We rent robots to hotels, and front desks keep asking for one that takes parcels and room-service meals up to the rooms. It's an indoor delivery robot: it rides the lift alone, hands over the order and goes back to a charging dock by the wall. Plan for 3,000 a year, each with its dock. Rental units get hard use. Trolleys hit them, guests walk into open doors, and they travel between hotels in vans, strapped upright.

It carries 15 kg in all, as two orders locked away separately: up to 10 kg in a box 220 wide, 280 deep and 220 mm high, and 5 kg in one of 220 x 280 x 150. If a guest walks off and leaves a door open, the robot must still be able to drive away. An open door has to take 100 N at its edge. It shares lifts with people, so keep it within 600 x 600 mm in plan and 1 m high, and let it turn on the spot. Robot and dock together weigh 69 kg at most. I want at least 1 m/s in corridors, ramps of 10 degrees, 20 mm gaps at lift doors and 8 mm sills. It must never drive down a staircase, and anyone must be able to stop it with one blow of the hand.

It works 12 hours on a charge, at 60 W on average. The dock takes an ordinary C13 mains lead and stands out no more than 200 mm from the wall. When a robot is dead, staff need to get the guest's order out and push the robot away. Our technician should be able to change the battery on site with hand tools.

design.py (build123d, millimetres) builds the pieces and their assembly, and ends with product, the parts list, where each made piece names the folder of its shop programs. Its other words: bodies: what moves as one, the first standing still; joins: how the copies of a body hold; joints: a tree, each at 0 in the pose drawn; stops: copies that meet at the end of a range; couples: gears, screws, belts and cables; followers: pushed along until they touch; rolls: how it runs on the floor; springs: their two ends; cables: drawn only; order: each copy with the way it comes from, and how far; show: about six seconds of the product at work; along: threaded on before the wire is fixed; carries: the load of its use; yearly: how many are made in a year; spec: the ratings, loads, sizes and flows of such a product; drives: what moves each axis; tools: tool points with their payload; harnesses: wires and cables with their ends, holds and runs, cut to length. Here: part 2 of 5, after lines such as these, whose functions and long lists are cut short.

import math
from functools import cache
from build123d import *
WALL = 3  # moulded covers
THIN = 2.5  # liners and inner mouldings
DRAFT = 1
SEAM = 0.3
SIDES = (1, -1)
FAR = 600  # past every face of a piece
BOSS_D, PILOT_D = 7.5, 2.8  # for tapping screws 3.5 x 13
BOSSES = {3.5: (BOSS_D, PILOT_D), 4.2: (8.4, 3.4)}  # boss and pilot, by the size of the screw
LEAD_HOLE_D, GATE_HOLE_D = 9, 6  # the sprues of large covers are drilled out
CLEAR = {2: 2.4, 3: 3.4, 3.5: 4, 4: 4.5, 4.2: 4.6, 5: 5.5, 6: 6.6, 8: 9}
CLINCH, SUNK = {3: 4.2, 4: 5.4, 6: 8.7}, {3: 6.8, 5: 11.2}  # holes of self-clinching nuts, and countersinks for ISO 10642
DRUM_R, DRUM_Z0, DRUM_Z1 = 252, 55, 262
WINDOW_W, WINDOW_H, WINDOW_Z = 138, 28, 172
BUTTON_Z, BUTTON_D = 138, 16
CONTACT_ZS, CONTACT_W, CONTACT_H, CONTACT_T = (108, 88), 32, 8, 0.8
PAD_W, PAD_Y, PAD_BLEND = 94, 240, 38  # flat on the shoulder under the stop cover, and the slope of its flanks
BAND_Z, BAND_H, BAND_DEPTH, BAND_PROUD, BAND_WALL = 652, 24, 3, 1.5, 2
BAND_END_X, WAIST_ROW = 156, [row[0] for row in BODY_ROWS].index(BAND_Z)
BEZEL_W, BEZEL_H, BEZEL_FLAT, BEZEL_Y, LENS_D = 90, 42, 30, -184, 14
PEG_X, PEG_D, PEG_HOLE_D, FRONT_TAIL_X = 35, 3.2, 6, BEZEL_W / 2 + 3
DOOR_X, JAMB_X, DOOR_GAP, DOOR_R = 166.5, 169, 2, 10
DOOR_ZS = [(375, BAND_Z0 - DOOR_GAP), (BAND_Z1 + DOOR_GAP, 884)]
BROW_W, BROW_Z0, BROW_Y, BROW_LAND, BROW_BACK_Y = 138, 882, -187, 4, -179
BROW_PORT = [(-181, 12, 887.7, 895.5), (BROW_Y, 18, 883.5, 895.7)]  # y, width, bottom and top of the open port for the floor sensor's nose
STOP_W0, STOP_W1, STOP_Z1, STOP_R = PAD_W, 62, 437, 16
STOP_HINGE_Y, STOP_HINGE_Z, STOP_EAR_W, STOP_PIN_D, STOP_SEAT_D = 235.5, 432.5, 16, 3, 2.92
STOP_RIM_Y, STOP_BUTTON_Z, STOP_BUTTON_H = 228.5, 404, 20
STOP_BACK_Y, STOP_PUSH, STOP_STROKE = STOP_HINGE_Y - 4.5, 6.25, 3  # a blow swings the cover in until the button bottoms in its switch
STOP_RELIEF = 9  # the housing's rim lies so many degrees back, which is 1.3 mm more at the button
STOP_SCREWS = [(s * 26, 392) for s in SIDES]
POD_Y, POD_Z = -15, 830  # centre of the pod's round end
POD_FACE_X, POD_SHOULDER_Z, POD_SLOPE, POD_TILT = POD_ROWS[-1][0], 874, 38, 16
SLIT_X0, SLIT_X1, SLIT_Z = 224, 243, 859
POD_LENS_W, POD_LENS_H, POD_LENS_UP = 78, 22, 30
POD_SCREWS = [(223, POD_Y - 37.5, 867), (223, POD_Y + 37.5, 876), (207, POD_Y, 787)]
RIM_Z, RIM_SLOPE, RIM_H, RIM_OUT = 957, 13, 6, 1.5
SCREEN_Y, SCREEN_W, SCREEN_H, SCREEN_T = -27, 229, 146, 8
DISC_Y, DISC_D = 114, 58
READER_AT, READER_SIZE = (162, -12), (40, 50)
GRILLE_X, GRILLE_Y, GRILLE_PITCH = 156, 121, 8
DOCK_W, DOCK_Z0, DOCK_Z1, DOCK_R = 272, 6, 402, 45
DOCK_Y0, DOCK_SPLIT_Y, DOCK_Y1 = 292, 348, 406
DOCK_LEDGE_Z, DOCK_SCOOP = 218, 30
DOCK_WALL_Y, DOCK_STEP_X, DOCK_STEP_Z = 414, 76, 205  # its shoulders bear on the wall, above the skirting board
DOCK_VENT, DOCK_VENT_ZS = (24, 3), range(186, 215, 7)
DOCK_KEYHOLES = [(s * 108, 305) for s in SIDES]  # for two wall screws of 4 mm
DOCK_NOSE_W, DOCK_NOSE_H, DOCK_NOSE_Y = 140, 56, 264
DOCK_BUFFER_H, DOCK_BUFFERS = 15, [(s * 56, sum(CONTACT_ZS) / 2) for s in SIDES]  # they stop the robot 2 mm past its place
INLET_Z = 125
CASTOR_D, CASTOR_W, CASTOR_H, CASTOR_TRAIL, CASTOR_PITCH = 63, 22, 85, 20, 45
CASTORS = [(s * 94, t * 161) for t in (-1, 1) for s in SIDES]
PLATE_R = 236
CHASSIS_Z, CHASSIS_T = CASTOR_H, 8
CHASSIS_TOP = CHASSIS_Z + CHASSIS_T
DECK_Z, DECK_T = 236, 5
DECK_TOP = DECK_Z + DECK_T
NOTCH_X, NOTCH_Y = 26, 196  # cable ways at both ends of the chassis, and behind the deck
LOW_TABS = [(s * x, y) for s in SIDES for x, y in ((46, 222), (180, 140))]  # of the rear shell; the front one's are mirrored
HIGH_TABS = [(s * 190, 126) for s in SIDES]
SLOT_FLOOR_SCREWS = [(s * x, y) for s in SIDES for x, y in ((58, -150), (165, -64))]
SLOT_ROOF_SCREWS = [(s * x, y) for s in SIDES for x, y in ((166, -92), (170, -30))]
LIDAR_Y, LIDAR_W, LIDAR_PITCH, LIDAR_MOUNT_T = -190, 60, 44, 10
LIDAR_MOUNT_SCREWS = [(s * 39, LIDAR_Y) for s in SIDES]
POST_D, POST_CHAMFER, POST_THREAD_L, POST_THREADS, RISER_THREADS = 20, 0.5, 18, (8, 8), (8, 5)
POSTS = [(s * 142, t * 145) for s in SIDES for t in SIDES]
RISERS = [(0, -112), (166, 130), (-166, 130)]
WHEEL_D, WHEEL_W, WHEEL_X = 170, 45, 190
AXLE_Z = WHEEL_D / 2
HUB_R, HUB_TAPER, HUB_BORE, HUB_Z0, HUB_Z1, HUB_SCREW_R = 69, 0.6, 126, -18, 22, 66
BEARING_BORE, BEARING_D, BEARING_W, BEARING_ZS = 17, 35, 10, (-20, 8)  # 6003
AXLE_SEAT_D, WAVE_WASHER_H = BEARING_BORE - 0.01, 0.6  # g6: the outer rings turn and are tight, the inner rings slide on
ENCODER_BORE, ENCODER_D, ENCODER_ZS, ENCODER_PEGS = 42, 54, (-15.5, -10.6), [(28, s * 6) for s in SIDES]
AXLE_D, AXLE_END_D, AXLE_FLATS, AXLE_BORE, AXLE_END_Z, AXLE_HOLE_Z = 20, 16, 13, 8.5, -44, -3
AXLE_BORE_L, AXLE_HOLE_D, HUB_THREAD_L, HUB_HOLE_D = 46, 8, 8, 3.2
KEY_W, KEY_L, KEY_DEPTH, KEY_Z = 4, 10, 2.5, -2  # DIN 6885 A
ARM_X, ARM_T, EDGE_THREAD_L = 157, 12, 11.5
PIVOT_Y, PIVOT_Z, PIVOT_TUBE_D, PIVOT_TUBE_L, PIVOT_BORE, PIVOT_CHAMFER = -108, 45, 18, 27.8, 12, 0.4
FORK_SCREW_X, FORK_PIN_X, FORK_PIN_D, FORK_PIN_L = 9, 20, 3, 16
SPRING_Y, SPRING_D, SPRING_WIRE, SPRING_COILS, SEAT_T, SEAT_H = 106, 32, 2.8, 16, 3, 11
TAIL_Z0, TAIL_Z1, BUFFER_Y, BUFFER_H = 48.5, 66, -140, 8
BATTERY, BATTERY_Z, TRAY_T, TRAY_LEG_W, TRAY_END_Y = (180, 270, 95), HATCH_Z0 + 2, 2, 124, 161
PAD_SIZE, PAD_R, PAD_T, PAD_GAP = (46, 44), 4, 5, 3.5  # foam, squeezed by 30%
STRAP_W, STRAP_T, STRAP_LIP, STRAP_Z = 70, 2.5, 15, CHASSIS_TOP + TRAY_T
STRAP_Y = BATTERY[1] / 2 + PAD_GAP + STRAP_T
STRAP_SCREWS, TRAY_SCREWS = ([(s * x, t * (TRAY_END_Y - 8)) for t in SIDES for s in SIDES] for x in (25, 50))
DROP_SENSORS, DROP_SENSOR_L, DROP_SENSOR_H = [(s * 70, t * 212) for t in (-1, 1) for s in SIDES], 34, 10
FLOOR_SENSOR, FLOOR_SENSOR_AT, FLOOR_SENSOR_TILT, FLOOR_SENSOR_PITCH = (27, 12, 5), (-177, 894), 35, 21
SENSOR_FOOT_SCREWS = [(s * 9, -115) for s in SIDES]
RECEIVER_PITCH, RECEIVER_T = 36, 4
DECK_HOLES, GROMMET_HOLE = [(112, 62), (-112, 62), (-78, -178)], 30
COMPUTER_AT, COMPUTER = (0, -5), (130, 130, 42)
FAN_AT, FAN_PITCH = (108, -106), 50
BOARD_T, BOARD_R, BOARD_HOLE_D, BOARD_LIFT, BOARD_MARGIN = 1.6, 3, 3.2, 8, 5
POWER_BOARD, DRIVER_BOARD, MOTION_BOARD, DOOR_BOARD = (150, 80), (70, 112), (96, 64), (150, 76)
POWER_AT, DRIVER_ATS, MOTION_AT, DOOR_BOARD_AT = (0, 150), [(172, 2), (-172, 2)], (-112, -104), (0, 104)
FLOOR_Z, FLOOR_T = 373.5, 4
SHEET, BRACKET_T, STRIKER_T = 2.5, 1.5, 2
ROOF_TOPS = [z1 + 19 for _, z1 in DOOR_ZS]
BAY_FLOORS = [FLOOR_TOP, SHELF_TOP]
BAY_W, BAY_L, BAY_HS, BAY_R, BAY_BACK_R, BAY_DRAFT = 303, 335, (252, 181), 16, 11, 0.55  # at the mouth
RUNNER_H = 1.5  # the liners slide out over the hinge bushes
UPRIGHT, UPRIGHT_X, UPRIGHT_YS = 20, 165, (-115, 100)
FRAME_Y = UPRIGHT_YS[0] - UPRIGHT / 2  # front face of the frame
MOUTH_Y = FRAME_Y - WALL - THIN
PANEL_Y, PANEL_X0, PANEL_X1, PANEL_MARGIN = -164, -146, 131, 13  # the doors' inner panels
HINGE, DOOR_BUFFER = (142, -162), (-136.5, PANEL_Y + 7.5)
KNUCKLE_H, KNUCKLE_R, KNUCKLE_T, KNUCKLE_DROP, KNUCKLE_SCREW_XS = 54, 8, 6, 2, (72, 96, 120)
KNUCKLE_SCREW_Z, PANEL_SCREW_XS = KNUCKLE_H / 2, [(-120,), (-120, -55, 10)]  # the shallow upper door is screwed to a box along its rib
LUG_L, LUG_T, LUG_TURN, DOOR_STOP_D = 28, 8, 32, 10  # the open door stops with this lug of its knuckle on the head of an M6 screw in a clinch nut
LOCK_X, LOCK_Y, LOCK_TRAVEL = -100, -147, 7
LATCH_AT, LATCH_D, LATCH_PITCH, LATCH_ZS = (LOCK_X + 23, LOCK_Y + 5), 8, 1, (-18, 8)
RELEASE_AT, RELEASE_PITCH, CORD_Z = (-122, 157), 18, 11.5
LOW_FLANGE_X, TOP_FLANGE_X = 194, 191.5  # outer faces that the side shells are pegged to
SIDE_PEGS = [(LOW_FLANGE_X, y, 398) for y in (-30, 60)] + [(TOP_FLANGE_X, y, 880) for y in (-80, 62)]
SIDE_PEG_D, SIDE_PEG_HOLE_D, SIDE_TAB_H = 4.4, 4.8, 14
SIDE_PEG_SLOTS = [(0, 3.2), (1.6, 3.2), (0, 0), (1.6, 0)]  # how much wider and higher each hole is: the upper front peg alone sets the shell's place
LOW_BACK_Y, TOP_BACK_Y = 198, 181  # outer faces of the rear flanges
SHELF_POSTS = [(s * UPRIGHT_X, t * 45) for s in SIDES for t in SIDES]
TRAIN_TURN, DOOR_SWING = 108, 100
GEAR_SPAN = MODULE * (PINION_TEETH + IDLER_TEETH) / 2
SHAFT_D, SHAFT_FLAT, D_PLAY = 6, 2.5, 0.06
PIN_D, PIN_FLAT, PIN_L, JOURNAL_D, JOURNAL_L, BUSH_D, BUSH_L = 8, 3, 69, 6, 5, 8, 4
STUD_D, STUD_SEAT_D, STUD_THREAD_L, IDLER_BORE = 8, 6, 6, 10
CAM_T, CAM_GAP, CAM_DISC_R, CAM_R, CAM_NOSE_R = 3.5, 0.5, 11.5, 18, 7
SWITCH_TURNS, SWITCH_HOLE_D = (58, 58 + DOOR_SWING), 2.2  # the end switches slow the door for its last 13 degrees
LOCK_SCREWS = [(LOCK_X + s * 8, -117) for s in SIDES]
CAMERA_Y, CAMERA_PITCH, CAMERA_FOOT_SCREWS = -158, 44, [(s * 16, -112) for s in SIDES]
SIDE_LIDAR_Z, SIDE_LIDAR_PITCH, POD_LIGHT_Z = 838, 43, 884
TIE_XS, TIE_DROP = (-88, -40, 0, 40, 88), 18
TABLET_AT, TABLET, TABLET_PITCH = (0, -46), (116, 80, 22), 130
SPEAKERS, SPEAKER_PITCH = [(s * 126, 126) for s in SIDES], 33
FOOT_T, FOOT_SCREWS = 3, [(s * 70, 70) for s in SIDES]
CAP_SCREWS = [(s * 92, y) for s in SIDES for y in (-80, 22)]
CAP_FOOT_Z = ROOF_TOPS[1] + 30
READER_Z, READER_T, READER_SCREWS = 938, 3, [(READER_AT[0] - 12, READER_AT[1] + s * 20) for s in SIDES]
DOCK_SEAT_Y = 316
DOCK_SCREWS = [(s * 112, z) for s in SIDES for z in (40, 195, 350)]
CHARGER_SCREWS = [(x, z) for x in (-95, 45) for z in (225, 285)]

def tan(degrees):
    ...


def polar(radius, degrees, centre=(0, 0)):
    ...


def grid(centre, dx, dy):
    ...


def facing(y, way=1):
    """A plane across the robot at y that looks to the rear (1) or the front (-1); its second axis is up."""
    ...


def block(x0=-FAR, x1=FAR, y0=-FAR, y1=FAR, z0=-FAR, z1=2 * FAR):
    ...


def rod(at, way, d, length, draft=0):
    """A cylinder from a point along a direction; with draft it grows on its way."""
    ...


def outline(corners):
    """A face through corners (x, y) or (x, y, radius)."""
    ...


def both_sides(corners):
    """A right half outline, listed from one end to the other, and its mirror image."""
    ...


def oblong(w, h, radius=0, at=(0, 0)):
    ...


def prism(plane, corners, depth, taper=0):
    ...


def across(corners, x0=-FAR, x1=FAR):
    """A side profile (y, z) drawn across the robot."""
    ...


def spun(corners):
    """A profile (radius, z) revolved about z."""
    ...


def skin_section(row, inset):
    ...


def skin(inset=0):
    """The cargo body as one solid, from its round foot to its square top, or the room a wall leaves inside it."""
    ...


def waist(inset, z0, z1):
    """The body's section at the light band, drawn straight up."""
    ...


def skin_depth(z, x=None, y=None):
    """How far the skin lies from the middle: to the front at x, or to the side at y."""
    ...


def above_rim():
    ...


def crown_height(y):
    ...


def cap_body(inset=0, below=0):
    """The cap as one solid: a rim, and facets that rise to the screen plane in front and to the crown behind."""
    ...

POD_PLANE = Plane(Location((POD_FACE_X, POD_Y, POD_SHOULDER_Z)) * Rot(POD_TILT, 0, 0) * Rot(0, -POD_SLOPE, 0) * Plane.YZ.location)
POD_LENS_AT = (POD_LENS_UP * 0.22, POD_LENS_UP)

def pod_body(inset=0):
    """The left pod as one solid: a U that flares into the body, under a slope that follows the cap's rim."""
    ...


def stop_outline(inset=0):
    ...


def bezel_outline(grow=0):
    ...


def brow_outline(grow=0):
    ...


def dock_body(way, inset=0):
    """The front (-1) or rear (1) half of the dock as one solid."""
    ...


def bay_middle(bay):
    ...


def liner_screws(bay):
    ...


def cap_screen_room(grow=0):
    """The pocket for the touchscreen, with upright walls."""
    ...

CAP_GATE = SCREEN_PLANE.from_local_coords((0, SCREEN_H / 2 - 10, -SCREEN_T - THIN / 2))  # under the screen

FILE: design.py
def make_cap():
    with BuildPart() as cap:
        add(cap_body())
        add(cap_body(WALL, 2) - cap_screen_room(THIN), mode=Mode.SUBTRACT)
        add([rod((x, y, CAP_FOOT_Z), (0, 0, 1), 14, crown_height(y) - 7 - CAP_FOOT_Z, DRAFT) for x, y in CAP_SCREWS])
        add(cap_screen_room(), mode=Mode.SUBTRACT)
        for x, y in CAP_SCREWS:  # screw wells under the screen
            add(rod((x, y, CAP_FOOT_Z + WALL), (0, 0, 1), 9.5, 60, DRAFT), mode=Mode.SUBTRACT)
            add(rod((x, y, CAP_FOOT_Z), (0, 0, 1), CLEAR[4], WALL), mode=Mode.SUBTRACT)
        add([prism(Plane.XY.offset(900), oblong(150, 100, 10, (0, SCREEN_Y)), 110), rod(CAP_GATE - (0, 0, 5), (0, 0, 1), GATE_HOLE_D, 10)], mode=Mode.SUBTRACT)
        for x, y in READER_SCREWS:
            add(rod((x, y, READER_Z), (0, 0, 1), BOSS_D, 40, DRAFT) & cap_body(WALL / 2, 1))
            add(rod((x, y, READER_Z), (0, 0, 1), PILOT_D, 28, -DRAFT * 0.55) & cap_body(WALL, 2), mode=Mode.SUBTRACT)
        # sunken fields for the card reader and the microphones
        fields = [prism(Plane.XY.offset(930), oblong(*READER_SIZE, 4, READER_AT), 80), rod((0, DISC_Y, 960), (0, 0, 1), DISC_D, 50)]
        add([field - cap_body(0.9, 1) for field in fields], mode=Mode.SUBTRACT)
        with BuildSketch(Plane.XY.offset(RIM_Z)):  # sound holes
            with Locations(*[(side * GRILLE_X, GRILLE_Y) for side in SIDES]):
                with GridLocations(GRILLE_PITCH, GRILLE_PITCH + 2, 5, 5):
                    Circle(1.5)
            with Locations((0, DISC_Y + 50)):
                Circle(1.5)
            with Locations((0, DISC_Y)):  # ports of the microphones
                with PolarLocations(18, 4, start_angle=45):
                    Circle(0.75)
        extrude(amount=50, mode=Mode.SUBTRACT)
    return cap.part


def pod_slit():
    return prism(facing(FAR / 2, -1), [(SLIT_X0 - 1.2, 740), (SLIT_X1 + 1.2, 740), (SLIT_X1, SLIT_Z, 4), (SLIT_X0, SLIT_Z, 4)], FAR)


@cache
def pod():
    with BuildPart() as part:
        add(pod_body())
        add(pod_body(THIN) - block(SLIT_X1 - 1, z1=SLIT_Z - 5), mode=Mode.SUBTRACT)
        add(skin(-SEAM), mode=Mode.SUBTRACT)
        split(bisect_by=Plane.XY.offset(RIM_Z), keep=Keep.BOTTOM)
        for x, y, z in POD_SCREWS:
            length = (POD_FACE_X - 1 if z > SLIT_Z else SLIT_X0 + 1) - x
            add(rod((x, y, z), (1, 0, 0), BOSS_D, length, DRAFT / 2) & pod_body(1))
            add(rod((x, y, z), (1, 0, 0), PILOT_D, length - (1.5 if z > SLIT_Z else 4), -0.55) & pod_body(2), mode=Mode.SUBTRACT)
        add(pod_slit(), mode=Mode.SUBTRACT)
        for grow, depth in ((0.2, 1.2), (-2.5, 4)):  # rebate and window for the lens, drawn along x
            face = POD_PLANE.offset(-depth) * outline(oblong(POD_LENS_W + 2 * grow, POD_LENS_H + 2 * grow, 3.5 + grow, (POD_LENS_AT[0], POD_LENS_AT[1] + depth * tan(POD_SLOPE))))
            extrude(face, amount=10, dir=(1, 0, 0), mode=Mode.SUBTRACT)
    return part.part


def make_left_pod():
    with BuildPart() as part:
        add(pod())
    return part.part


def make_right_pod():
    with BuildPart() as part:
        mirror(pod(), about=Plane.YZ)
    return part.part


def make_pod_lens():
    with BuildPart() as lens:
        with BuildSketch():
            RectangleRounded(POD_LENS_W, POD_LENS_H, 3.5)
        extrude(amount=2.2, dir=(0, *polar(1, 90 + POD_SLOPE)))
    return lens.part


def bulge(root, root_half, face, face_half):
    """A band round the waist, about z = 0, that narrows from its root to its face."""
    rows = [(root, -root_half), (face, -face_half), (face, face_half), (root, root_half)]
    return Solid.make_loft([skin_section(WAIST_ROW, inset).translate((0, 0, z - BAND_Z)) for inset, z in rows], ruled=True)


def diffuser(region):
    """A length of the light band: a channel that stands in the groove over the lamps. It lies about z = 0."""
    half = BAND_H / 2 - 0.2
    with BuildPart() as part:
        add(bulge(BAND_DEPTH + 0.5, half, -BAND_PROUD, half - 0.5))
        add(region, mode=Mode.INTERSECT)
        add(waist(BAND_DEPTH - 0.05, -BAND_H, BAND_H), mode=Mode.SUBTRACT)
        add(bulge(BAND_DEPTH + 0.5, half - BAND_WALL, BAND_WALL - BAND_PROUD, half - BAND_WALL - 0.3), mode=Mode.SUBTRACT)
    return part.part


def side_band_reach():
    return prism(Plane.XY.offset(-2 * BAND_H), [(JAMB_X, -300), (300, -300), (300, 300), (BAND_END_X + SEAM, 300), (BAND_END_X + SEAM, 0), (JAMB_X, 0)], 4 * BAND_H)


def make_side_diffuser():
    return diffuser(side_band_reach())


def make_front_diffuser():
    return diffuser(block(BEZEL_W / 2 + SEAM, JAMB_X - SEAM, y1=0))


BAND_FLOOR_Y = BAND_DEPTH - skin_depth(BAND_Z, x=0)


def make_camera_bezel():
    with BuildPart() as bezel:
        add(prism(facing(BAND_FLOOR_Y - 0.05, -1), bezel_outline(), BAND_FLOOR_Y - BEZEL_Y, 5))
        add(prism(facing(BAND_FLOOR_Y, -1), bezel_outline(-2.5), BAND_FLOOR_Y - BEZEL_Y - THIN, 5), mode=Mode.SUBTRACT)
        add(rod((0, BEZEL_Y, BAND_Z), (0, -1, 0), LENS_D + 14, 1.2, -45))
        add(rod((0, BEZEL_Y, BAND_Z), (0, -1, 0), LENS_D + 4.2, 2), mode=Mode.SUBTRACT)
        add(rod((0, BAND_FLOOR_Y, BAND_Z), (0, -1, 0), LENS_D, 20), mode=Mode.SUBTRACT)
        for s in SIDES:  # it pulls out of two grommets to let the lower liner pass
            add([rod((s * PEG_X, BAND_FLOOR_Y + 4, BAND_Z), (0, -1, 0), PEG_D, 9, DRAFT * 0.6), rod((s * PEG_X, BAND_FLOOR_Y + 4, BAND_Z), (0, 1, 0), PEG_D, 1.5, -25)])
    return bezel.part


def brow_port():
    """It flares, so that none of the sensor's light meets the brow."""
    with BuildPart() as port:
        for y, w, z0, z1 in BROW_PORT:
            with BuildSketch(facing(y, -1)):
                add(outline(oblong(w, z1 - z0, 1.5, (0, (z0 + z1) / 2))))
        loft(ruled=True)
    return port.part


def make_brow():
    with BuildPart() as brow:
        add(prism(facing(BROW_Y + 8, -1), brow_outline(), 7, 5))
        add(skin(-0.05), mode=Mode.SUBTRACT)
        add([above_rim(), brow_port()], mode=Mode.SUBTRACT)
    return brow.part


def stop_pin_hole(d):
    return rod((-STOP_W0, STOP_HINGE_Y, STOP_HINGE_Z), (1, 0, 0), d, 2 * STOP_W0)


def stop_cup(inset=0):
    return prism(facing(STOP_RIM_Y, -1), stop_outline(1 + inset), STOP_RIM_Y - LOW_BACK_Y - inset, DRAFT)


def stop_sweep():
    """The room that the housing leaves to the cover's rim."""
    return block(y0=STOP_BACK_Y).rotate(Axis((0, STOP_HINGE_Y, STOP_HINGE_Z), (1, 0, 0)), -STOP_RELIEF)


def make_stop_housing():
    with BuildPart() as housing:
        add(stop_cup())
        add([stop_cup(THIN), stop_sweep()], mode=Mode.SUBTRACT)
        ear = [(LOW_BACK_Y + 1, STOP_HINGE_Z - 4), (STOP_HINGE_Y + 3.3, STOP_HINGE_Z - 3.3, 3.2), (STOP_HINGE_Y + 3.3, STOP_HINGE_Z + 3.3, 3.2), (STOP_RIM_Y, STOP_Z1 - 1.05), (LOW_BACK_Y + 1, STOP_HINGE_Z + 2)]
        add([across(ear) & prism(facing(LOW_BACK_Y), oblong(THIN + 0.7, 30, 0, (side * (STOP_EAR_W - THIN) / 2, STOP_HINGE_Z)), 45, 0.6) for side in SIDES])
        add(stop_pin_hole(STOP_SEAT_D), mode=Mode.SUBTRACT)
        add(rod((0, LOW_BACK_Y, STOP_BUTTON_Z), (0, 1, 0), BUTTON_D + 0.2, THIN), mode=Mode.SUBTRACT)  # 16 mm panel switch
        add([rod((x, LOW_BACK_Y, z), (0, 1, 0), CLEAR[4], THIN) for x, z in STOP_SCREWS], mode=Mode.SUBTRACT)
    return housing.part


def make_stop_cover():
    """A paddle that lies on the stop button: a hand or foot strikes it, and it is lifted to turn the button free."""
    back, button = STOP_BACK_Y, LOW_BACK_Y + THIN + STOP_BUTTON_H
    with BuildPart() as cover:
        add(prism(facing(back), stop_outline(), PAD_Y - back, 2))
        fillet(cover.faces().sort_by(Axis.Y)[-1].edges(), 3)
        room = prism(facing(back), stop_outline(THIN), PAD_Y - back - THIN, 2)
        add(room & across([(back - 1, 0), (back - 1, STOP_HINGE_Z - 3.6), (PAD_Y, STOP_HINGE_Z - 4), (PAD_Y, 0)]), mode=Mode.SUBTRACT)
        add(prism(facing(PAD_Y + 1, -1), oblong(STOP_EAR_W + 1, 22, 0, (0, STOP_Z1)), 12, DRAFT), mode=Mode.SUBTRACT)
        add(stop_pin_hole(STOP_PIN_D + 0.25), mode=Mode.SUBTRACT)
        for size, y in (((14, 1.4), button), ((1.4, 14), button + 2)):  # crossed ribs that press the button
            add(prism(facing(y), oblong(*size, 0, (0, STOP_BUTTON_Z)), PAD_Y - 1 - y, -DRAFT * 0.6))
    return cover.part


# ================================================================ doors and liners
def knuckle_heights(bay):
    return BAY_FLOORS[bay] + 1, DOOR_ZS[bay][1] - KNUCKLE_DROP - KNUCKLE_H


def door_screws(bay):
    """Place and size of each screw in a door, and the thickness of what it holds on the inner panel."""
    low, high = (z + KNUCKLE_SCREW_Z for z in knuckle_heights(bay))
    return ([(x, z, 4.2, KNUCKLE_T) for x in KNUCKLE_SCREW_XS for z in (low, high)] + [(LOCK_X + side * 8, high, 3.5, STRIKER_T) for side in SIDES]
            + [(x, low, 3.5, 0) for x in PANEL_SCREW_XS[bay]])


def door_outline(bay):
    z0, z1 = DOOR_ZS[bay]
    return both_sides([(DOOR_X, z0, DOOR_R if bay == 0 else 1), (DOOR_X, z1, DOOR_R if bay == 1 else 1)])


def door_rib(bay):
    """It ties the lower knuckle's bosses together, and spreads the open stop's force into the skin."""
    z, (near, _, far), y = knuckle_heights(bay)[0] + KNUCKLE_SCREW_Z, KNUCKLE_SCREW_XS, PANEL_Y - WALL - SEAM
    plan = [(far, y), (near, y), (-far, WALL + 8 - skin_depth(z, x=far)), (-far, -300), (far, -300)]
    return prism(facing(y + 1, -1), oblong(2 * DOOR_X, 1.5, 0, (0, z)), 70, -DRAFT * 0.55) & prism(Plane.XY, plan, 2 * FAR) & skin(WALL / 3)


def door_skin(bay):
    with BuildPart() as door:
        add(prism(facing(-100, -1), door_outline(bay), 200))
        add(prism(facing(-100, -1), bezel_outline(DOOR_GAP), 200), mode=Mode.SUBTRACT)
        add(prism(facing(-100, -1), brow_outline(BROW_LAND + DOOR_GAP), 200), mode=Mode.SUBTRACT)
        add(skin(), mode=Mode.INTERSECT)
        add(skin(WALL), mode=Mode.SUBTRACT)
        add(door_rib(bay))
        for x, z, d, _ in door_screws(bay):
            length, (boss, pilot) = skin_depth(z, x=x) + PANEL_Y - WALL, BOSSES[d]
            add(rod((x, PANEL_Y - WALL, z), (0, -1, 0), boss, length + 3, DRAFT / 2) & skin(WALL / 2))
            add(rod((x, PANEL_Y - WALL, z), (0, -1, 0), pilot, max(length - 4, 10.6)), mode=Mode.SUBTRACT)
    return door.part


def door_tray(bay, inset=0):
    z0, z1 = BAY_FLOORS[bay] + 1.5, DOOR_ZS[bay][1] - PANEL_MARGIN
    corners = oblong(PANEL_X1 - PANEL_X0 - 2 * inset, z1 - z0 - 2 * inset, 7 - inset, ((PANEL_X0 + PANEL_X1) / 2, (z0 + z1) / 2))
    return prism(facing(PANEL_Y - inset, -1), corners, 70, -DRAFT)


def door_panel(bay):
    with BuildPart() as panel:
        add(door_tray(bay))
        add(door_tray(bay, WALL), mode=Mode.SUBTRACT)
        add(skin(WALL + SEAM), mode=Mode.INTERSECT)
        add([rod((x, PANEL_Y, z), (0, -1, 0), CLEAR[d], WALL) for x, z, d, _ in door_screws(bay)], mode=Mode.SUBTRACT)
    return panel.part


def make_lower_door():
    return door_skin(0)


def make_upper_door():
    return door_skin(1)


def make_lower_door_panel():
    return door_panel(0)


def make_upper_door_panel():
    return door_panel(1)


def bay_room(bay, grow=0):
    with BuildPart() as room:
        add(prism(facing(MOUTH_Y), oblong(BAY_W + 2 * grow, BAY_HS[bay] + 2 * grow, BAY_R + grow, (0, bay_middle(bay))), PANEL_Y + BAY_L - MOUTH_Y + grow, BAY_DRAFT))
        fillet(room.faces().sort_by(Axis.Y)[-1].edges(), BAY_BACK_R + grow)
    return room.part.solid()


def liner(bay):
    with BuildPart() as part:
        add(bay_room(bay, THIN))
        add(prism(facing(MOUTH_Y), oblong(2 * JAMB_X - 1, BAY_HS[bay] + 2 * THIN + 0.6, 2, (0, bay_middle(bay))), THIN))
        add(bay_room(bay), mode=Mode.SUBTRACT)
        floor = BAY_FLOORS[bay]
        add([across([(MOUTH_Y + 1, floor), (40, floor), (40, floor + RUNNER_H + 2.6), (MOUTH_Y + 1, floor + RUNNER_H + 1)], x - 0.9, x + 0.9) for x in (-90, 40, 90, -40)])  # runners
        with BuildSketch(facing(MOUTH_Y)):
            with Locations(*[(x * 1.03, z) for x, z in liner_screws(bay)]):
                SlotCenterToCenter(0.06 * UPRIGHT_X, CLEAR[4])
            with Locations(*[(side * UPRIGHT_X, bay_middle(bay)) for side in SIDES]):
                RectangleRounded(14, SIDE_TAB_H + 3, 2)
        extrude(amount=THIN, mode=Mode.SUBTRACT)
    return part.part


def make_lower_liner():
    return liner(0)


def make_upper_liner():
    return liner(1)


# ================================================================ dock housing
EARTH_STUD = (35, 70)
ELECTRODE_H, ELECTRODE_T, ELECTRODE_CROWN_X, ELECTRODE_KNEE_X, ELECTRODE_TAIL_X = 10, 1.2, 20, -45, -108
ELECTRODE_SEAT_Y, ELECTRODE_HOOK, ELECTRODE_WINDOW_XS = DOCK_Y0 + 15, (32, DOCK_NOSE_Y + WALL + 6), (-35, 24)
ELECTRODE_SCREWS = [(x, z) for z in CONTACT_ZS for x in (-99, -85)]
INLET_CUT = (20, 27.5)  # IEC 60320 C14 snap-in inlet


def dock_openings():
    """For the inlet and the side vents, half in each half of the housing."""
    def cut(w, h, z, side):
        corners = [(DOCK_SPLIT_Y + s * w / 2, z + t * (h / 2 + 0.15 * (s == 0))) for s, t in ((-1, -1), (0, -1), (1, -1), (1, 1), (0, 1), (-1, 1))]
        return across(corners, side * (DOCK_W / 2 - 8), side * FAR)

    return [cut(*INLET_CUT, INLET_Z, 1), *[cut(*DOCK_VENT, z, side) for z in DOCK_VENT_ZS for side in SIDES]]


def dock_half(way):
    with BuildPart() as half:
        add(dock_body(way))
        add(dock_body(way, WALL), mode=Mode.SUBTRACT)
        add(dock_openings(), mode=Mode.SUBTRACT)
    return half.part


def make_dock_front():
    with BuildPart() as front:
        add(dock_half(-1))
        for x, z in DOCK_SCREWS:
            add(rod((x, DOCK_SEAT_Y, z), (0, -1, 0), BOSS_D, 40, DRAFT / 2) & dock_body(-1, WALL / 2))
            add(rod((x, DOCK_SEAT_Y, z), (0, -1, 0), PILOT_D, 16 if z > DOCK_LEDGE_Z else 21), mode=Mode.SUBTRACT)
        for x, z in ELECTRODE_SCREWS:
            add(rod((x, ELECTRODE_SEAT_Y, z), (0, -1, 0), BOSS_D, ELECTRODE_SEAT_Y - DOCK_Y0 - WALL / 2, DRAFT))
            add(rod((x, ELECTRODE_SEAT_Y, z), (0, -1, 0), PILOT_D, ELECTRODE_SEAT_Y - DOCK_Y0 - THIN, -DRAFT * 0.55), mode=Mode.SUBTRACT)
        x0, x1 = ELECTRODE_WINDOW_XS
        add([prism(facing(DOCK_NOSE_Y + WALL, -1), oblong(x1 - x0, ELECTRODE_H + 1.2, 0.5, ((x0 + x1) / 2, z)), WALL) for z in CONTACT_ZS], mode=Mode.SUBTRACT)
        add(rod((0, DOCK_Y0, WINDOW_Z), (0, 1, 0), BUTTON_D + 0.2, WALL), mode=Mode.SUBTRACT)  # for the beacon
        add([rod((x, DOCK_NOSE_Y, z), (0, 1, 0), CLEAR[4], WALL) for x, z in DOCK_BUFFERS], mode=Mode.SUBTRACT)
    return front.part


def dock_back_y(x, z):
    return DOCK_WALL_Y if abs(x) > DOCK_STEP_X and z > DOCK_STEP_Z else DOCK_Y1


def dock_well(x, z, inset=0):
    return rod((x, DOCK_SEAT_Y + inset * 1.2, z), (0, 1, 0), 14 - 2 * inset, dock_back_y(x, z) - DOCK_SEAT_Y - 1, DRAFT)


def make_dock_back():
    with BuildPart() as back:
        add(dock_half(1))
        for x, z in DOCK_SCREWS:
            add(dock_well(x, z))
            add(dock_well(x, z, THIN), mode=Mode.SUBTRACT)
            add(rod((x, DOCK_SEAT_Y, z), (0, 1, 0), CLEAR[3.5], 5), mode=Mode.SUBTRACT)
        for x, z in CHARGER_SCREWS:
            length = dock_back_y(x, z) - DOCK_Y1 + 13
            add(rod((x, DOCK_Y1 - 15, z), (0, 1, 0), BOSS_D, length, DRAFT))
            add(rod((x, DOCK_Y1 - 15, z), (0, 1, 0), PILOT_D, length - 0.5), mode=Mode.SUBTRACT)
        for x, z in FOOT_SCREWS:
            add(rod((x, DOCK_Y1 - 12, z), (0, 1, 0), BOSS_D, 10, DRAFT))
            add(rod((x, DOCK_Y1 - 12, z), (0, 1, 0), PILOT_D, 12), mode=Mode.SUBTRACT)
        add(rod((EARTH_STUD[0], DOCK_Y1, EARTH_STUD[1]), (0, -1, 0), 11, WALL), mode=Mode.SUBTRACT)
        with BuildSketch(facing(DOCK_Y1, -1)):  # vents
            with Locations((0, 140), (0, 335)):
                with GridLocations(10, 0, 15, 1):
                    SlotOverall(36, 3, rotation=90)
        extrude(amount=WALL, mode=Mode.SUBTRACT)
        with BuildSketch(facing(DOCK_WALL_Y, -1)):
            with Locations(*DOCK_KEYHOLES):
                SlotCenterToCenter(12, CLEAR[4], rotation=90)
                with Locations((0, -6)):
                    Circle(4.5)
        extrude(amount=WALL, mode=Mode.SUBTRACT)
    return back.part


# ================================================================ sheet metal and frame
def flange(middle, out, width, t, reach, height, radius=None):
    """A square flange that leaves the underside of a level sheet at `middle`; its outer face lies `reach` further out, its end `height` above the underside."""
    radius = radius or t
    near, far = (0, t) if height > 0 else (t, 0)
    corners = [(-1, near), (reach, near, radius + t), (reach, height), (reach - t, height), (reach - t, far, radius), (-1, far)]
    return prism(Plane(middle, x_dir=out, z_dir=Vector(out).cross(Vector(0, 0, 1))).offset(-width / 2), corners, width)


def strip(path, t, radius):
    """The section of a strip bent along an open path, which is its right-hand face."""
    points = [Vector(*p) for p in path]
    ways = [(b - a).normalized() for a, b in zip(points, points[1:])]
    right, left = [], []
    for point, a, b in zip(points, [ways[0], *ways], [*ways, ways[-1]]):
        turn = a.cross(b).Z
        other = point + Vector(-(a + b).Y, (a + b).X) * t / (1 + a.dot(b))
        right.append((point.X, point.Y, 0 if abs(turn) < 1e-9 else radius + t * (turn > 0)))
        left.append((other.X, other.Y, 0 if abs(turn) < 1e-9 else radius + t * (turn < 0)))
    return right + left[::-1]


def holes(pattern, z0=-1, length=20):
    """Upright holes from pairs of a diameter and its places."""
    return [rod((x, y, z0), (0, 0, 1), d, length) for d, places in pattern for x, y in places]


def tie_slots(plane, places, turn=0):
    """A bridge for a cable tie at each place: two slots along the cable."""
    with BuildPart() as slots:
        with BuildSketch(plane):
            with Locations(*[Location(p, turn) for p in places]):
                with GridLocations(11, 0, 2, 1):
                    SlotOverall(10, 5, rotation=90)
        extrude(amount=9, both=True)
    return slots.part


def board_holes(at, size):
    return grid(at, size[0] - 2 * BOARD_MARGIN, size[1] - 2 * BOARD_MARGIN)


CASTOR_SCREWS = [p for at in CASTORS for p in grid(at, CASTOR_PITCH, CASTOR_PITCH)]
PIVOT_BLOCK_SCREWS, FORK_PINS = ([(s * ARM_X + t * x, PIVOT_Y) for s in SIDES for t in SIDES] for x in (FORK_SCREW_X, FORK_PIN_X))
SKIRT_SCREWS = [(x, way * y) for way in SIDES for x, y in LOW_TABS]
SHELL_PEGS = [(x, way * y) for way in SIDES for x, y in HIGH_TABS]
SPRINGS = [(s * ARM_X, SPRING_Y) for s in SIDES]

DECK_BOARD_SCREWS = [p for at, size in ((POWER_AT, POWER_BOARD), (MOTION_AT, MOTION_BOARD), *((at, DRIVER_BOARD) for at in DRIVER_ATS)) for p in board_holes(at, size)]
LIDAR_SCREWS = grid((0, LIDAR_Y), LIDAR_PITCH, LIDAR_PITCH)
DECK_TIES, DRIVE_TIES = [(112, 12), (-112, 12), (-84, 34), (-84, -24)], [(s * 122, 102) for s in SIDES]


def make_chassis():
    with BuildPart() as plate:
        with BuildSketch():
            Circle(PLATE_R)
            for s in SIDES:  # wheel wells and cable ways
                well = [(250, -94), (147, -94, 5), (147, -22, 5), (98, -22, 8), (98, 34, 8), (135, 34, 5), (135, 128, 14), (179, 128, 14), (179, 96, 5), (250, 96)]
                add(outline([(s * c[0], *c[1:]) for c in well]), mode=Mode.SUBTRACT)
                add(outline(oblong(2 * NOTCH_X, 100, 8, (0, s * (NOTCH_Y + 50)))), mode=Mode.SUBTRACT)
        extrude(amount=CHASSIS_T)
        add(holes([(6, CASTOR_SCREWS), (5, SKIRT_SCREWS + STRAP_SCREWS + TRAY_SCREWS), (4, [(s * ARM_X, BUFFER_Y) for s in SIDES]), (12, DROP_SENSORS),
                   (FORK_PIN_D, FORK_PINS), (CLEAR[8], POSTS + PIVOT_BLOCK_SCREWS)]), mode=Mode.SUBTRACT)
    return plate.part


def make_deck():
    with BuildPart() as plate:
        with BuildSketch():
            Circle(PLATE_R)
            add(outline(oblong(2 * PLATE_R, 100, 0, (0, NOTCH_Y + 50))), mode=Mode.SUBTRACT)
        extrude(amount=DECK_T)
        add(holes([(CLEAR[8], POSTS + RISERS), (CLEAR[6], SPRINGS), (3, DECK_BOARD_SCREWS),
                   (4, SHELL_PEGS + LIDAR_MOUNT_SCREWS + grid(FAN_AT, FAN_PITCH, FAN_PITCH)), (CLEAR[4], SLOT_FLOOR_SCREWS + grid(COMPUTER_AT, 100, 100)),  # VESA 100
                   (7.5, LIDAR_SCREWS), (GROMMET_HOLE, DECK_HOLES), (54, [FAN_AT])]), mode=Mode.SUBTRACT)
        add([tie_slots(Plane.XY, DECK_TIES), tie_slots(Plane.XY, DRIVE_TIES, 90)], mode=Mode.SUBTRACT)
    return plate.part


def pillar(length, threads, d=POST_D):
    """A round steel pillar, tapped at the bottom and at the top."""
    with BuildPart() as part:
        Cylinder(d / 2, length, align=(Align.CENTER, Align.CENTER, Align.MIN))
        chamfer(part.edges().filter_by(GeomType.CIRCLE), POST_CHAMFER)
        add([rod((0, 0, 0), (0, 0, 1), threads[0], POST_THREAD_L), rod((0, 0, length), (0, 0, -1), threads[1], POST_THREAD_L)], mode=Mode.SUBTRACT)
    return part.part


POST_L, RISER_L = DECK_Z - CHASSIS_TOP, FLOOR_Z - DECK_TOP


def make_post():
    return pillar(POST_L, POST_THREADS)


def make_riser():
    return pillar(RISER_L, RISER_THREADS)


def make_battery_tray():
    """A channel on two legs; the underside of its floor lies on z = 0."""
    half, leg, foot = BATTERY[0] / 2 - 7, BATTERY[1] / 2, STRAP_Z - BATTERY_Z
    with BuildPart() as tray:
        with BuildSketch():
            Rectangle(2 * half, BATTERY[1] - 14)
        extrude(amount=TRAY_T)
        add(across(strip(both_sides([(-TRAY_END_Y, foot), (-leg, foot), (-leg, 0)]), TRAY_T, TRAY_T), -TRAY_LEG_W / 2, TRAY_LEG_W / 2))
        add([flange((s * half, 0, 0), (s, 0, 0), BATTERY[1] - 14, TRAY_T, 8 + TRAY_T, 40) for s in SIDES])
        add(holes([(CLEAR[5], STRAP_SCREWS + TRAY_SCREWS)], foot), mode=Mode.SUBTRACT)
    return tray.part


def make_battery_strap():
    """It stands on the tray's foot, and its lip reaches over the battery; the rear one carries the docking receiver."""
    inner, top = STRAP_Y - STRAP_T, BATTERY_Z + BATTERY[2] + 1 - STRAP_Z
    with BuildPart() as strap:
        add(across(strip([(inner - STRAP_LIP, top), (inner, top), (inner, 0), (TRAY_END_Y, 0)], STRAP_T, STRAP_T), -STRAP_W / 2, STRAP_W / 2))
        add(holes([(CLEAR[5], STRAP_SCREWS[:2])]), mode=Mode.SUBTRACT)
        add([rod((s * RECEIVER_PITCH / 2, inner, WINDOW_Z - STRAP_Z), (0, 1, 0), 3, STRAP_T) for s in SIDES], mode=Mode.SUBTRACT)
    return strap.part


def make_battery_pad():
    with BuildPart() as pad:
        with BuildSketch():
            RectangleRounded(*PAD_SIZE, PAD_R)
        extrude(amount=PAD_T)
    return pad.part


def make_lidar_mount():
    with BuildPart() as mount:
        with BuildSketch():
            with Locations((0, LIDAR_Y)):
                RectangleRounded(94, LIDAR_W, 8)
        extrude(amount=LIDAR_MOUNT_T)
        add(holes([(CLEAR[3], LIDAR_SCREWS), (CLEAR[4], LIDAR_MOUNT_SCREWS)]), mode=Mode.SUBTRACT)
    return mount.part


UPRIGHTS = [(s * UPRIGHT_X, y) for y in UPRIGHT_YS for s in SIDES]
UPRIGHT_LS = [top - SHEET - floor for top, floor in zip(ROOF_TOPS, BAY_FLOORS)]
UPRIGHT_LIP, UPRIGHT_BORE, UPRIGHT_THREAD = 1.8, 4.2, (5, 12)
UPRIGHT_FACE = [(10, -9.2), (10, -3.1), (10 - UPRIGHT_LIP, -3.1), (10 - UPRIGHT_LIP, -5.5), (6.55, -5.5), (3.9, -2.85)]  # half a side of the 20 x 20 profile with slot 6
UPRIGHT_SECTION = [(round(x * c - y * s, 2), round(x * s + y * c, 2)) for c, s in ((1, 0), (0, 1), (-1, 0), (0, -1)) for x, y in UPRIGHT_FACE + [(x, -y) for x, y in reversed(UPRIGHT_FACE)]]


def upright(length):
    with BuildPart() as part:
        with BuildSketch():
            Polygon(*UPRIGHT_SECTION, align=None)
            Circle(UPRIGHT_BORE / 2, mode=Mode.SUBTRACT)
        extrude(amount=length)
        add([rod((0, 0, 0), (0, 0, 1), *UPRIGHT_THREAD), rod((0, 0, length), (0, 0, -1), *UPRIGHT_THREAD)], mode=Mode.SUBTRACT)
    return part.part


def make_lower_upright():
    return upright(UPRIGHT_LS[0])


def make_upper_upright():
    return upright(UPRIGHT_LS[1])


IDLER_AT, MOTOR_AT = polar(GEAR_SPAN, TRAIN_TURN, HINGE), polar(2 * GEAR_SPAN, TRAIN_TURN, HINGE)
MOTOR_PLACE = Location(MOTOR_AT, TRAIN_TURN + 180)
MOTOR_HOLES = grid((-8.5, 0), 33, 18)
MOTOR_SCREWS = [tuple((MOTOR_PLACE * Pos(*p)).position)[:2] for p in MOTOR_HOLES]
SWITCH_T, SWITCH_PITCH, PLUNGER_X, PLUNGER_Y, PLUNGER_PRESS, PLUNGER_TRAVEL = 6.4, 9.5, -2.5, 9.9, 1.5, 2.2
SWITCH_PLACES = [Location(MOTOR_AT, turn + 90) * Pos(0, PLUNGER_PRESS - PLUNGER_Y - CAM_R, -SHEET - SWITCH_T / 2) * Rot(0, flip, 0) * Pos(-PLUNGER_X, 0, -SWITCH_T / 2)
                 for turn, flip in zip(SWITCH_TURNS, (180, 0))]
SWITCH_SCREWS = [tuple((place * Pos(s * SWITCH_PITCH / 2, 0)).position)[:2] for place in SWITCH_PLACES for s in SIDES]
PLATE_X, PLATE_BACK_Y, FLOOR_BACK_Y = 178, 168, 176
FLOOR_NOSES = both_sides([(-115.6, FRAME_Y, 2), (-HINGE[0] - 10.6, HINGE[1], 7), (-HINGE[0], HINGE[1] - 10, 7), (-30, FRAME_Y, 10)])  # for the buffer and the hinge
ROOF_NOSES = [(LATCH_AT[0] - 8.5, FRAME_Y, 1), (LATCH_AT[0] - 8.5, LATCH_AT[1] - 9, 6), (LATCH_AT[0] + 8.5, LATCH_AT[1] - 9, 6), (LATCH_AT[0] + 8.5, FRAME_Y, 3),  # for the latch sensor and the hinge
              (105, FRAME_Y, 10), (HINGE[0] - 8.5, HINGE[1] - 7.5, 7), (HINGE[0] + 7.5, HINGE[1] - 7.5, 7), (152, FRAME_Y, 2)]
DOOR_STOP = polar((LUG_T + DOOR_STOP_D) / 2, LUG_TURN + DOOR_SWING + 90, polar(LUG_L - 3, LUG_TURN + DOOR_SWING, HINGE))
RELEASE_SCREWS = [(RELEASE_AT[0] + s * RELEASE_PITCH / 2, RELEASE_AT[1]) for s in SIDES]
SWITCH_HOLE, POD_HOLES = (84, -42), [(s * 156, POD_Y + 15) for s in SIDES]
ROOF_TIES = [(-88, 120), (-60, -50), (0, 135), (0, 50), (40, 135), (40, 30)]
TOP_TIES = [(120, 36), (-120, 36), (72, 30)]


def plate_outline(nose, back=PLATE_BACK_Y):
    return [(-PLATE_X, FRAME_Y, 2), *nose, *both_sides([(PLATE_X, FRAME_Y, 2), (PLATE_X, 134, 10), (PLATE_X + 134 - back, back, 10)])[:-1]]


def peg_holes(flange_x, level):
    """Holes and slots for the pegs of the side shells, in the flanges of a plate whose underside lies at `level`."""
    with BuildPart() as cut:
        with BuildSketch(Plane.YZ.offset(flange_x)):
            for (x, y, z), (wider, higher) in zip(SIDE_PEGS, SIDE_PEG_SLOTS):
                if x == flange_x:
                    with Locations((y, z - level)):
                        if wider or higher:
                            SlotOverall(SIDE_PEG_HOLE_D + max(wider, higher), SIDE_PEG_HOLE_D + min(wider, higher), rotation=90 * (higher > wider))
                        else:
                            Circle(SIDE_PEG_HOLE_D / 2)
        extrude(amount=-5)
        mirror(about=Plane.YZ)
    return list(cut.solids())


def make_cargo_floor():
    with BuildPart() as plate:
        add(prism(Plane.XY, plate_outline(FLOOR_NOSES, FLOOR_BACK_Y), FLOOR_T))
        add([flange((s * PLATE_X, 15, 0), (s, 0, 0), 116, FLOOR_T, LOW_FLANGE_X - PLATE_X, 36, 5) for s in SIDES])
        add(flange((0, FLOOR_BACK_Y, 0), (0, 1, 0), 80, FLOOR_T, LOW_BACK_Y - FLOOR_BACK_Y, 64, 5))
        add(holes([(CLEAR[5], UPRIGHTS), (BUSH_D, [HINGE]), (4, [DOOR_BUFFER]), (CLINCH[6], [DOOR_STOP]), (CLEAR[3.5] + 0.2, SLOT_ROOF_SCREWS)], length=6) + peg_holes(LOW_FLANGE_X, FLOOR_Z), mode=Mode.SUBTRACT)
        with Locations(*[(x, y, FLOOR_T) for x, y in RISERS]):
            CounterSinkHole(CLEAR[5] / 2, SUNK[5] / 2, FLOOR_T, 90)
        add([rod((x, LOW_BACK_Y, z - FLOOR_Z), (0, -1, 0), d, FLOOR_T) for d, x, z in [(BUTTON_D + 0.2, 0, STOP_BUTTON_Z), *[(4, *p) for p in STOP_SCREWS]]], mode=Mode.SUBTRACT)
    return plate.part


def roof_plate():
    """What both bay roofs share: the seats of the door drive and the lock, and a rear flange with tie bridges."""
    with BuildPart() as plate:
        add(prism(Plane.XY, plate_outline(ROOF_NOSES), SHEET))
        add(flange((0, PLATE_BACK_Y, 0), (0, 1, 0), 210, SHEET, TOP_BACK_Y - PLATE_BACK_Y, -30))
        add(holes([(CLEAR[5], UPRIGHTS), (BUSH_D, [HINGE]), (STUD_SEAT_D, [IDLER_AT]), (11, [MOTOR_AT]), (SWITCH_HOLE_D, SWITCH_SCREWS), (CLINCH[3], LOCK_SCREWS), (20, [SWITCH_HOLE])]), mode=Mode.SUBTRACT)
        with Locations(*[Location((x, y, 0), (180, 0, 0)) for x, y in MOTOR_SCREWS]):
            CounterSinkHole(CLEAR[3] / 2, SUNK[3] / 2, SHEET, 90)
        add(tie_slots(facing(TOP_BACK_Y), [(x, -TIE_DROP) for x in TIE_XS]), mode=Mode.SUBTRACT)
        add(holes([(LATCH_D, [LATCH_AT]), (3, RELEASE_SCREWS)]), mode=Mode.SUBTRACT)
    return plate.part


def make_middle_plate():
    with BuildPart() as plate:
        add(roof_plate())
        add(holes([(CLEAR[5], SHELF_POSTS), (CLINCH[4], CAMERA_FOOT_SCREWS)]), mode=Mode.SUBTRACT)
        with BuildSketch():
            with Locations((PLATE_X, 0), (-PLATE_X, 0)):  # ways for the leads of the light band
                RectangleRounded(80, 30, 8)
            with Locations(MOTOR_PLACE * Pos(-21, 0)):  # the motor slides back, and lifts out through the shelf
                SlotCenterToCenter(42, SHAFT_D + 1)
        extrude(amount=SHEET, mode=Mode.SUBTRACT)
        add(tie_slots(Plane.XY, ROOF_TIES), mode=Mode.SUBTRACT)
    return plate.part


def make_shelf():
    with BuildPart() as plate:
        add(prism(Plane.XY, plate_outline(FLOOR_NOSES), SHEET))
        add(holes([(CLEAR[5], UPRIGHTS + SHELF_POSTS), (BUSH_D, [HINGE]), (CLINCH[4], [DOOR_BUFFER]), (CLINCH[6], [DOOR_STOP])]), mode=Mode.SUBTRACT)
        with BuildSketch():  # way out for the lower door's motor
            with Locations(MOTOR_PLACE * Pos(-72, 0)):
                RectangleRounded(94, 44, 8)
        extrude(amount=SHEET, mode=Mode.SUBTRACT)
    return plate.part


SPEAKER_SCREWS = [p for at in SPEAKERS for p in grid(at, SPEAKER_PITCH, SPEAKER_PITCH)]
TABLET_SCREWS = grid(TABLET_AT, TABLET_PITCH, 56)
SIDE_LIDAR_SCREWS = grid((POD_Y, SIDE_LIDAR_Z), SIDE_LIDAR_PITCH, SIDE_LIDAR_PITCH)


def make_top_plate():
    level = ROOF_TOPS[1] - SHEET
    with BuildPart() as plate:
        add(roof_plate())
        add([flange((s * PLATE_X, -9, 0), (s, 0, 0), 166, SHEET, TOP_FLANGE_X - PLATE_X, -93) for s in SIDES])
        add(peg_holes(TOP_FLANGE_X, level) + holes([(3, SENSOR_FOOT_SCREWS)]), mode=Mode.SUBTRACT)
        for d, places in ((CLEAR[3], SIDE_LIDAR_SCREWS), (22, [(POD_Y, SIDE_LIDAR_Z)]), (10, [(POD_Y, POD_LIGHT_Z)])):
            add([rod((s * TOP_FLANGE_X, y, z - level), (-s, 0, 0), d, SHEET) for y, z in places for s in SIDES], mode=Mode.SUBTRACT)
        add(holes([(CLEAR[4], CAP_SCREWS), (CLINCH[4], TABLET_SCREWS), (CLINCH[3], SPEAKER_SCREWS + board_holes(DOOR_BOARD_AT, DOOR_BOARD)), (37, SPEAKERS), (20, POD_HOLES)]), mode=Mode.SUBTRACT)
        add(tie_slots(Plane.XY, TOP_TIES), mode=Mode.SUBTRACT)
    return plate.part


def make_camera_bracket():
    with BuildPart() as bracket:
        with BuildSketch():
            add(outline(both_sides([(28, FRAME_Y), (28, -103, 4)])))
        extrude(amount=BRACKET_T)
        add(flange((0, FRAME_Y, 0), (0, -1, 0), 56, BRACKET_T, FRAME_Y - CAMERA_Y, -12.5))
        add(holes([(CLEAR[4], CAMERA_FOOT_SCREWS)]), mode=Mode.SUBTRACT)
        add([rod((s * CAMERA_PITCH / 2, CAMERA_Y, -7), (0, 1, 0), CLEAR[3], 2) for s in SIDES], mode=Mode.SUBTRACT)
    return bracket.part


SENSOR_FOOT_Z = ROOF_TOPS[1] - SHEET - BOARD_LIFT - BRACKET_T
SENSOR_PLANE = Plane((0, *FLOOR_SENSOR_AT), (1, 0, 0), (0, *polar(-1, FLOOR_SENSOR_TILT))).offset(-FLOOR_SENSOR[2])  # the floor sensor's back; it looks along z
SENSOR_HOLES = [(s * FLOOR_SENSOR_PITCH / 2, 0) for s in SIDES]


def make_sensor_bracket():
    _, y, z = SENSOR_PLANE.origin
    path = [polar(5, 90 + FLOOR_SENSOR_TILT, (y, z)), (y + (z - SENSOR_FOOT_Z) * tan(FLOOR_SENSOR_TILT), SENSOR_FOOT_Z), (SENSOR_FOOT_SCREWS[0][1] + 7, SENSOR_FOOT_Z)]
    with BuildPart() as bracket:
        add(across(strip(path, BRACKET_T, BRACKET_T), -14.5, 14.5))
        add(holes([(CLEAR[3], SENSOR_FOOT_SCREWS)], SENSOR_FOOT_Z) + [SENSOR_PLANE * hole for hole in holes([(CLEAR[2], SENSOR_HOLES)], -2, 3)], mode=Mode.SUBTRACT)
    return bracket.part


def make_dock_foot():
    with BuildPart() as plate:
        with BuildSketch():
            add(outline(both_sides([(115, DOCK_Y0 + 4, 10), (115, DOCK_Y1 - 10, 4)])))
        extrude(amount=FOOT_T)
        add(flange((0, DOCK_Y1 - 10, 0), (0, 1, 0), 190, FOOT_T, 10 + FOOT_T, 85))
        add([rod((x, DOCK_Y1, z - 3), (0, 1, 0), d, FOOT_T) for d, places in ((CLEAR[3.5] + 0.2, FOOT_SCREWS), (4, [EARTH_STUD])) for x, z in places], mode=Mode.SUBTRACT)
    return plate.part


CONTACT_Y, CONTACT_LEG = DRUM_R - 0.6 + CONTACT_T, 16
ELECTRODE_END_Y = ELECTRODE_SEAT_Y + 9


def make_charging_contact():
    half = CONTACT_W / 2
    with BuildPart() as contact:
        with BuildSketch():
            add(outline(strip(both_sides([(half, CONTACT_Y - CONTACT_LEG), (half, CONTACT_Y)]), CONTACT_T, 2 * CONTACT_T)))
        extrude(amount=CONTACT_H / 2, both=True)
    return contact.part


def make_electrode():
    """A long leaf, screwed down by its foot inside the dock; its crown stands out of the nose, and its hook ends the spring-out 6 mm further.
    It is drawn as the robot's contact presses it, with 6 N and 200 MPa; at the buffers it has 290 MPa at most."""
    path = [(ELECTRODE_TAIL_X, ELECTRODE_END_Y), (ELECTRODE_TAIL_X, ELECTRODE_SEAT_Y), (ELECTRODE_KNEE_X, ELECTRODE_SEAT_Y), (-ELECTRODE_CROWN_X, CONTACT_Y), (ELECTRODE_CROWN_X, CONTACT_Y),
            (ELECTRODE_CROWN_X, ELECTRODE_HOOK[1]), ELECTRODE_HOOK]
    with BuildPart() as electrode:
        with BuildSketch():
            add(outline(strip(path, ELECTRODE_T, 2 * ELECTRODE_T)))
        extrude(amount=ELECTRODE_H / 2, both=True)
        add([rod((x, ELECTRODE_SEAT_Y, 0), (0, 1, 0), CLEAR[3.5], ELECTRODE_T) for x, _ in ELECTRODE_SCREWS[:2]], mode=Mode.SUBTRACT)
    return electrode.part


# ================================================================ hub motor and suspension
AXLE_SHOULDER_Z = ARM_X + ARM_T / 2 - WHEEL_X
STATOR_Z1 = 5
AXLE_COLLAR_Z = BEARING_ZS[1] - WAVE_WASHER_H
AXLE_PROFILE = [(AXLE_END_D / 2 - 0.5, AXLE_END_Z), (AXLE_END_D / 2, AXLE_END_Z + 0.5), (AXLE_END_D / 2, AXLE_SHOULDER_Z + 1.5), (AXLE_SEAT_D / 2, AXLE_SHOULDER_Z + 3),
                (AXLE_SEAT_D / 2, BEARING_ZS[0] + BEARING_W), (AXLE_D / 2 - 0.3, BEARING_ZS[0] + BEARING_W), (AXLE_D / 2, BEARING_ZS[0] + BEARING_W + 0.6), (AXLE_D / 2, STATOR_Z1),
                (11, STATOR_Z1), (11, AXLE_COLLAR_Z), (AXLE_SEAT_D / 2, AXLE_COLLAR_Z), (AXLE_SEAT_D / 2, 16.7), (AXLE_SEAT_D / 2 - 0.5, 17.5)]
HUB_BORE_PROFILE = [(HUB_BORE / 2 + 0.4, HUB_Z0), (HUB_BORE / 2, HUB_Z0 + 0.4), (HUB_BORE / 2, 11), (HUB_BORE / 2 - 0.8, 11)]
BEARING_SEAT_R = BEARING_D / 2 - 0.01  # N7
HUB_SEAT_PROFILE = [(BEARING_SEAT_R + 0.5, BEARING_ZS[1]), (BEARING_SEAT_R, BEARING_ZS[1] + 0.5), (BEARING_SEAT_R, BEARING_ZS[1] + BEARING_W), (15, BEARING_ZS[1] + BEARING_W)]
COVER_Z0 = HUB_Z0 - 4
COVER_LIP_D, COVER_LIP_ZS = BEARING_BORE + 0.6, (COVER_Z0 - 1.5, BEARING_ZS[0] - 1)
COVER_SPIGOT_PROFILE = [(HUB_BORE / 2 - 0.42, HUB_Z0 + 3), (HUB_BORE / 2 - 0.02, HUB_Z0 + 2.6), (HUB_BORE / 2 - 0.02, HUB_Z0), (HUB_R, HUB_Z0)]
COVER_SEAT_PROFILE = [(BEARING_SEAT_R + 0.5, BEARING_ZS[0] + BEARING_W), (BEARING_SEAT_R, BEARING_ZS[0] + BEARING_W - 0.5), (BEARING_SEAT_R, BEARING_ZS[0]), (15, BEARING_ZS[0])]
ENCODER_SEAT_R = ENCODER_BORE / 2 - 0.02  # turned with the bearing seat; its shoulder sets the gap of 0.6 to the head
COVER_RING_PROFILE = [(ENCODER_SEAT_R - 0.4, BEARING_ZS[0] + BEARING_W), (ENCODER_SEAT_R, BEARING_ZS[0] + BEARING_W - 0.4), (ENCODER_SEAT_R, ENCODER_ZS[0]), (23, ENCODER_ZS[0])]
HUB_SCREWS = [polar(HUB_SCREW_R, 60 * k) for k in range(6)]


def make_axle():
    with BuildPart() as axle:
        add(spun([(0, AXLE_END_Z), *AXLE_PROFILE, (0, AXLE_PROFILE[-1][1])]))
        add([block(y0=s * AXLE_FLATS / 2, y1=s * 20, z1=AXLE_SHOULDER_Z) for s in SIDES], mode=Mode.SUBTRACT)
        with BuildSketch(Plane.XZ.offset(AXLE_D / 2 - KEY_DEPTH)):
            with Locations((0, KEY_Z)):
                SlotOverall(KEY_L, KEY_W, rotation=90)
        extrude(amount=5, mode=Mode.SUBTRACT)
        add([rod((0, 0, AXLE_END_Z), (0, 0, 1), AXLE_BORE, AXLE_BORE_L), rod((0, 0, AXLE_HOLE_Z), (0, 1, 0), AXLE_HOLE_D, 15)], mode=Mode.SUBTRACT)  # way for the leads
    return axle.part


def hub_section(bore=HUB_BORE_PROFILE, seat=HUB_SEAT_PROFILE):
    return [(0, HUB_Z1 + 1), (24, HUB_Z1 + 1, 2), (27, HUB_Z1, 2), (HUB_R - HUB_TAPER, HUB_Z1, 3), (HUB_R, HUB_Z0), *([(HUB_R, bore[0][1])] if bore[0][1] < HUB_Z0 else []), *bore,
            (HUB_BORE / 2 - 1.2, HUB_Z1 - 4, 2), (22, HUB_Z1 - 4, 2), (21.5, BEARING_ZS[1]), *([(21.5, seat[0][1])] if seat[0][1] < BEARING_ZS[1] else []), *seat, (14.5, 19.2), (0, 19.2)]


def cover_section(spigot=COVER_SPIGOT_PROFILE, seat=COVER_SEAT_PROFILE, ring_seat=COVER_RING_PROFILE):
    lip, (outside, inside) = COVER_LIP_D / 2, COVER_LIP_ZS
    return [(lip, outside), (24, outside, 2), (27, COVER_Z0, 2), (HUB_R - 0.15, COVER_Z0), *spigot[::-1], (59.5, spigot[0][1]), (59.2, HUB_Z0, 1), (23.2, HUB_Z0, 1.5),
            *ring_seat[::-1], *seat, (14.5, inside), (lip, inside)]


def make_hub():
    with BuildPart() as hub:
        add(spun(hub_section()))
        add(holes([(3, HUB_SCREWS)], HUB_Z0, HUB_THREAD_L), mode=Mode.SUBTRACT)
    return hub.part


def make_hub_cover():
    with BuildPart() as cover:
        add(spun(cover_section()))
        add(holes([(HUB_HOLE_D, HUB_SCREWS)], COVER_Z0, 4), mode=Mode.SUBTRACT)
    return cover.part


def make_tyre():
    half, r = WHEEL_W / 2, WHEEL_D / 2
    grooves = [p for z in (-9, 9) for p in ((r, z - 1.8), (r - 1.5, z - 0.8), (r - 1.5, z + 0.8), (r, z + 1.8))]
    with BuildPart() as tyre:
        add(spun([(HUB_R + 0.8, -half), (r, -half, 7), *grooves, (r, half, 7), (HUB_R - HUB_TAPER + 0.03, half), (HUB_R + 0.03, HUB_Z0)]))
        add([rod((*polar(76, 12 * k), s * 2), (0, 0, s), 7, half, DRAFT) for k in range(30) for s in SIDES], mode=Mode.SUBTRACT)  # cushion cells
    return tyre.part


ARM_FOOT_Z = AXLE_Z - AXLE_END_D / 2 + 0.5
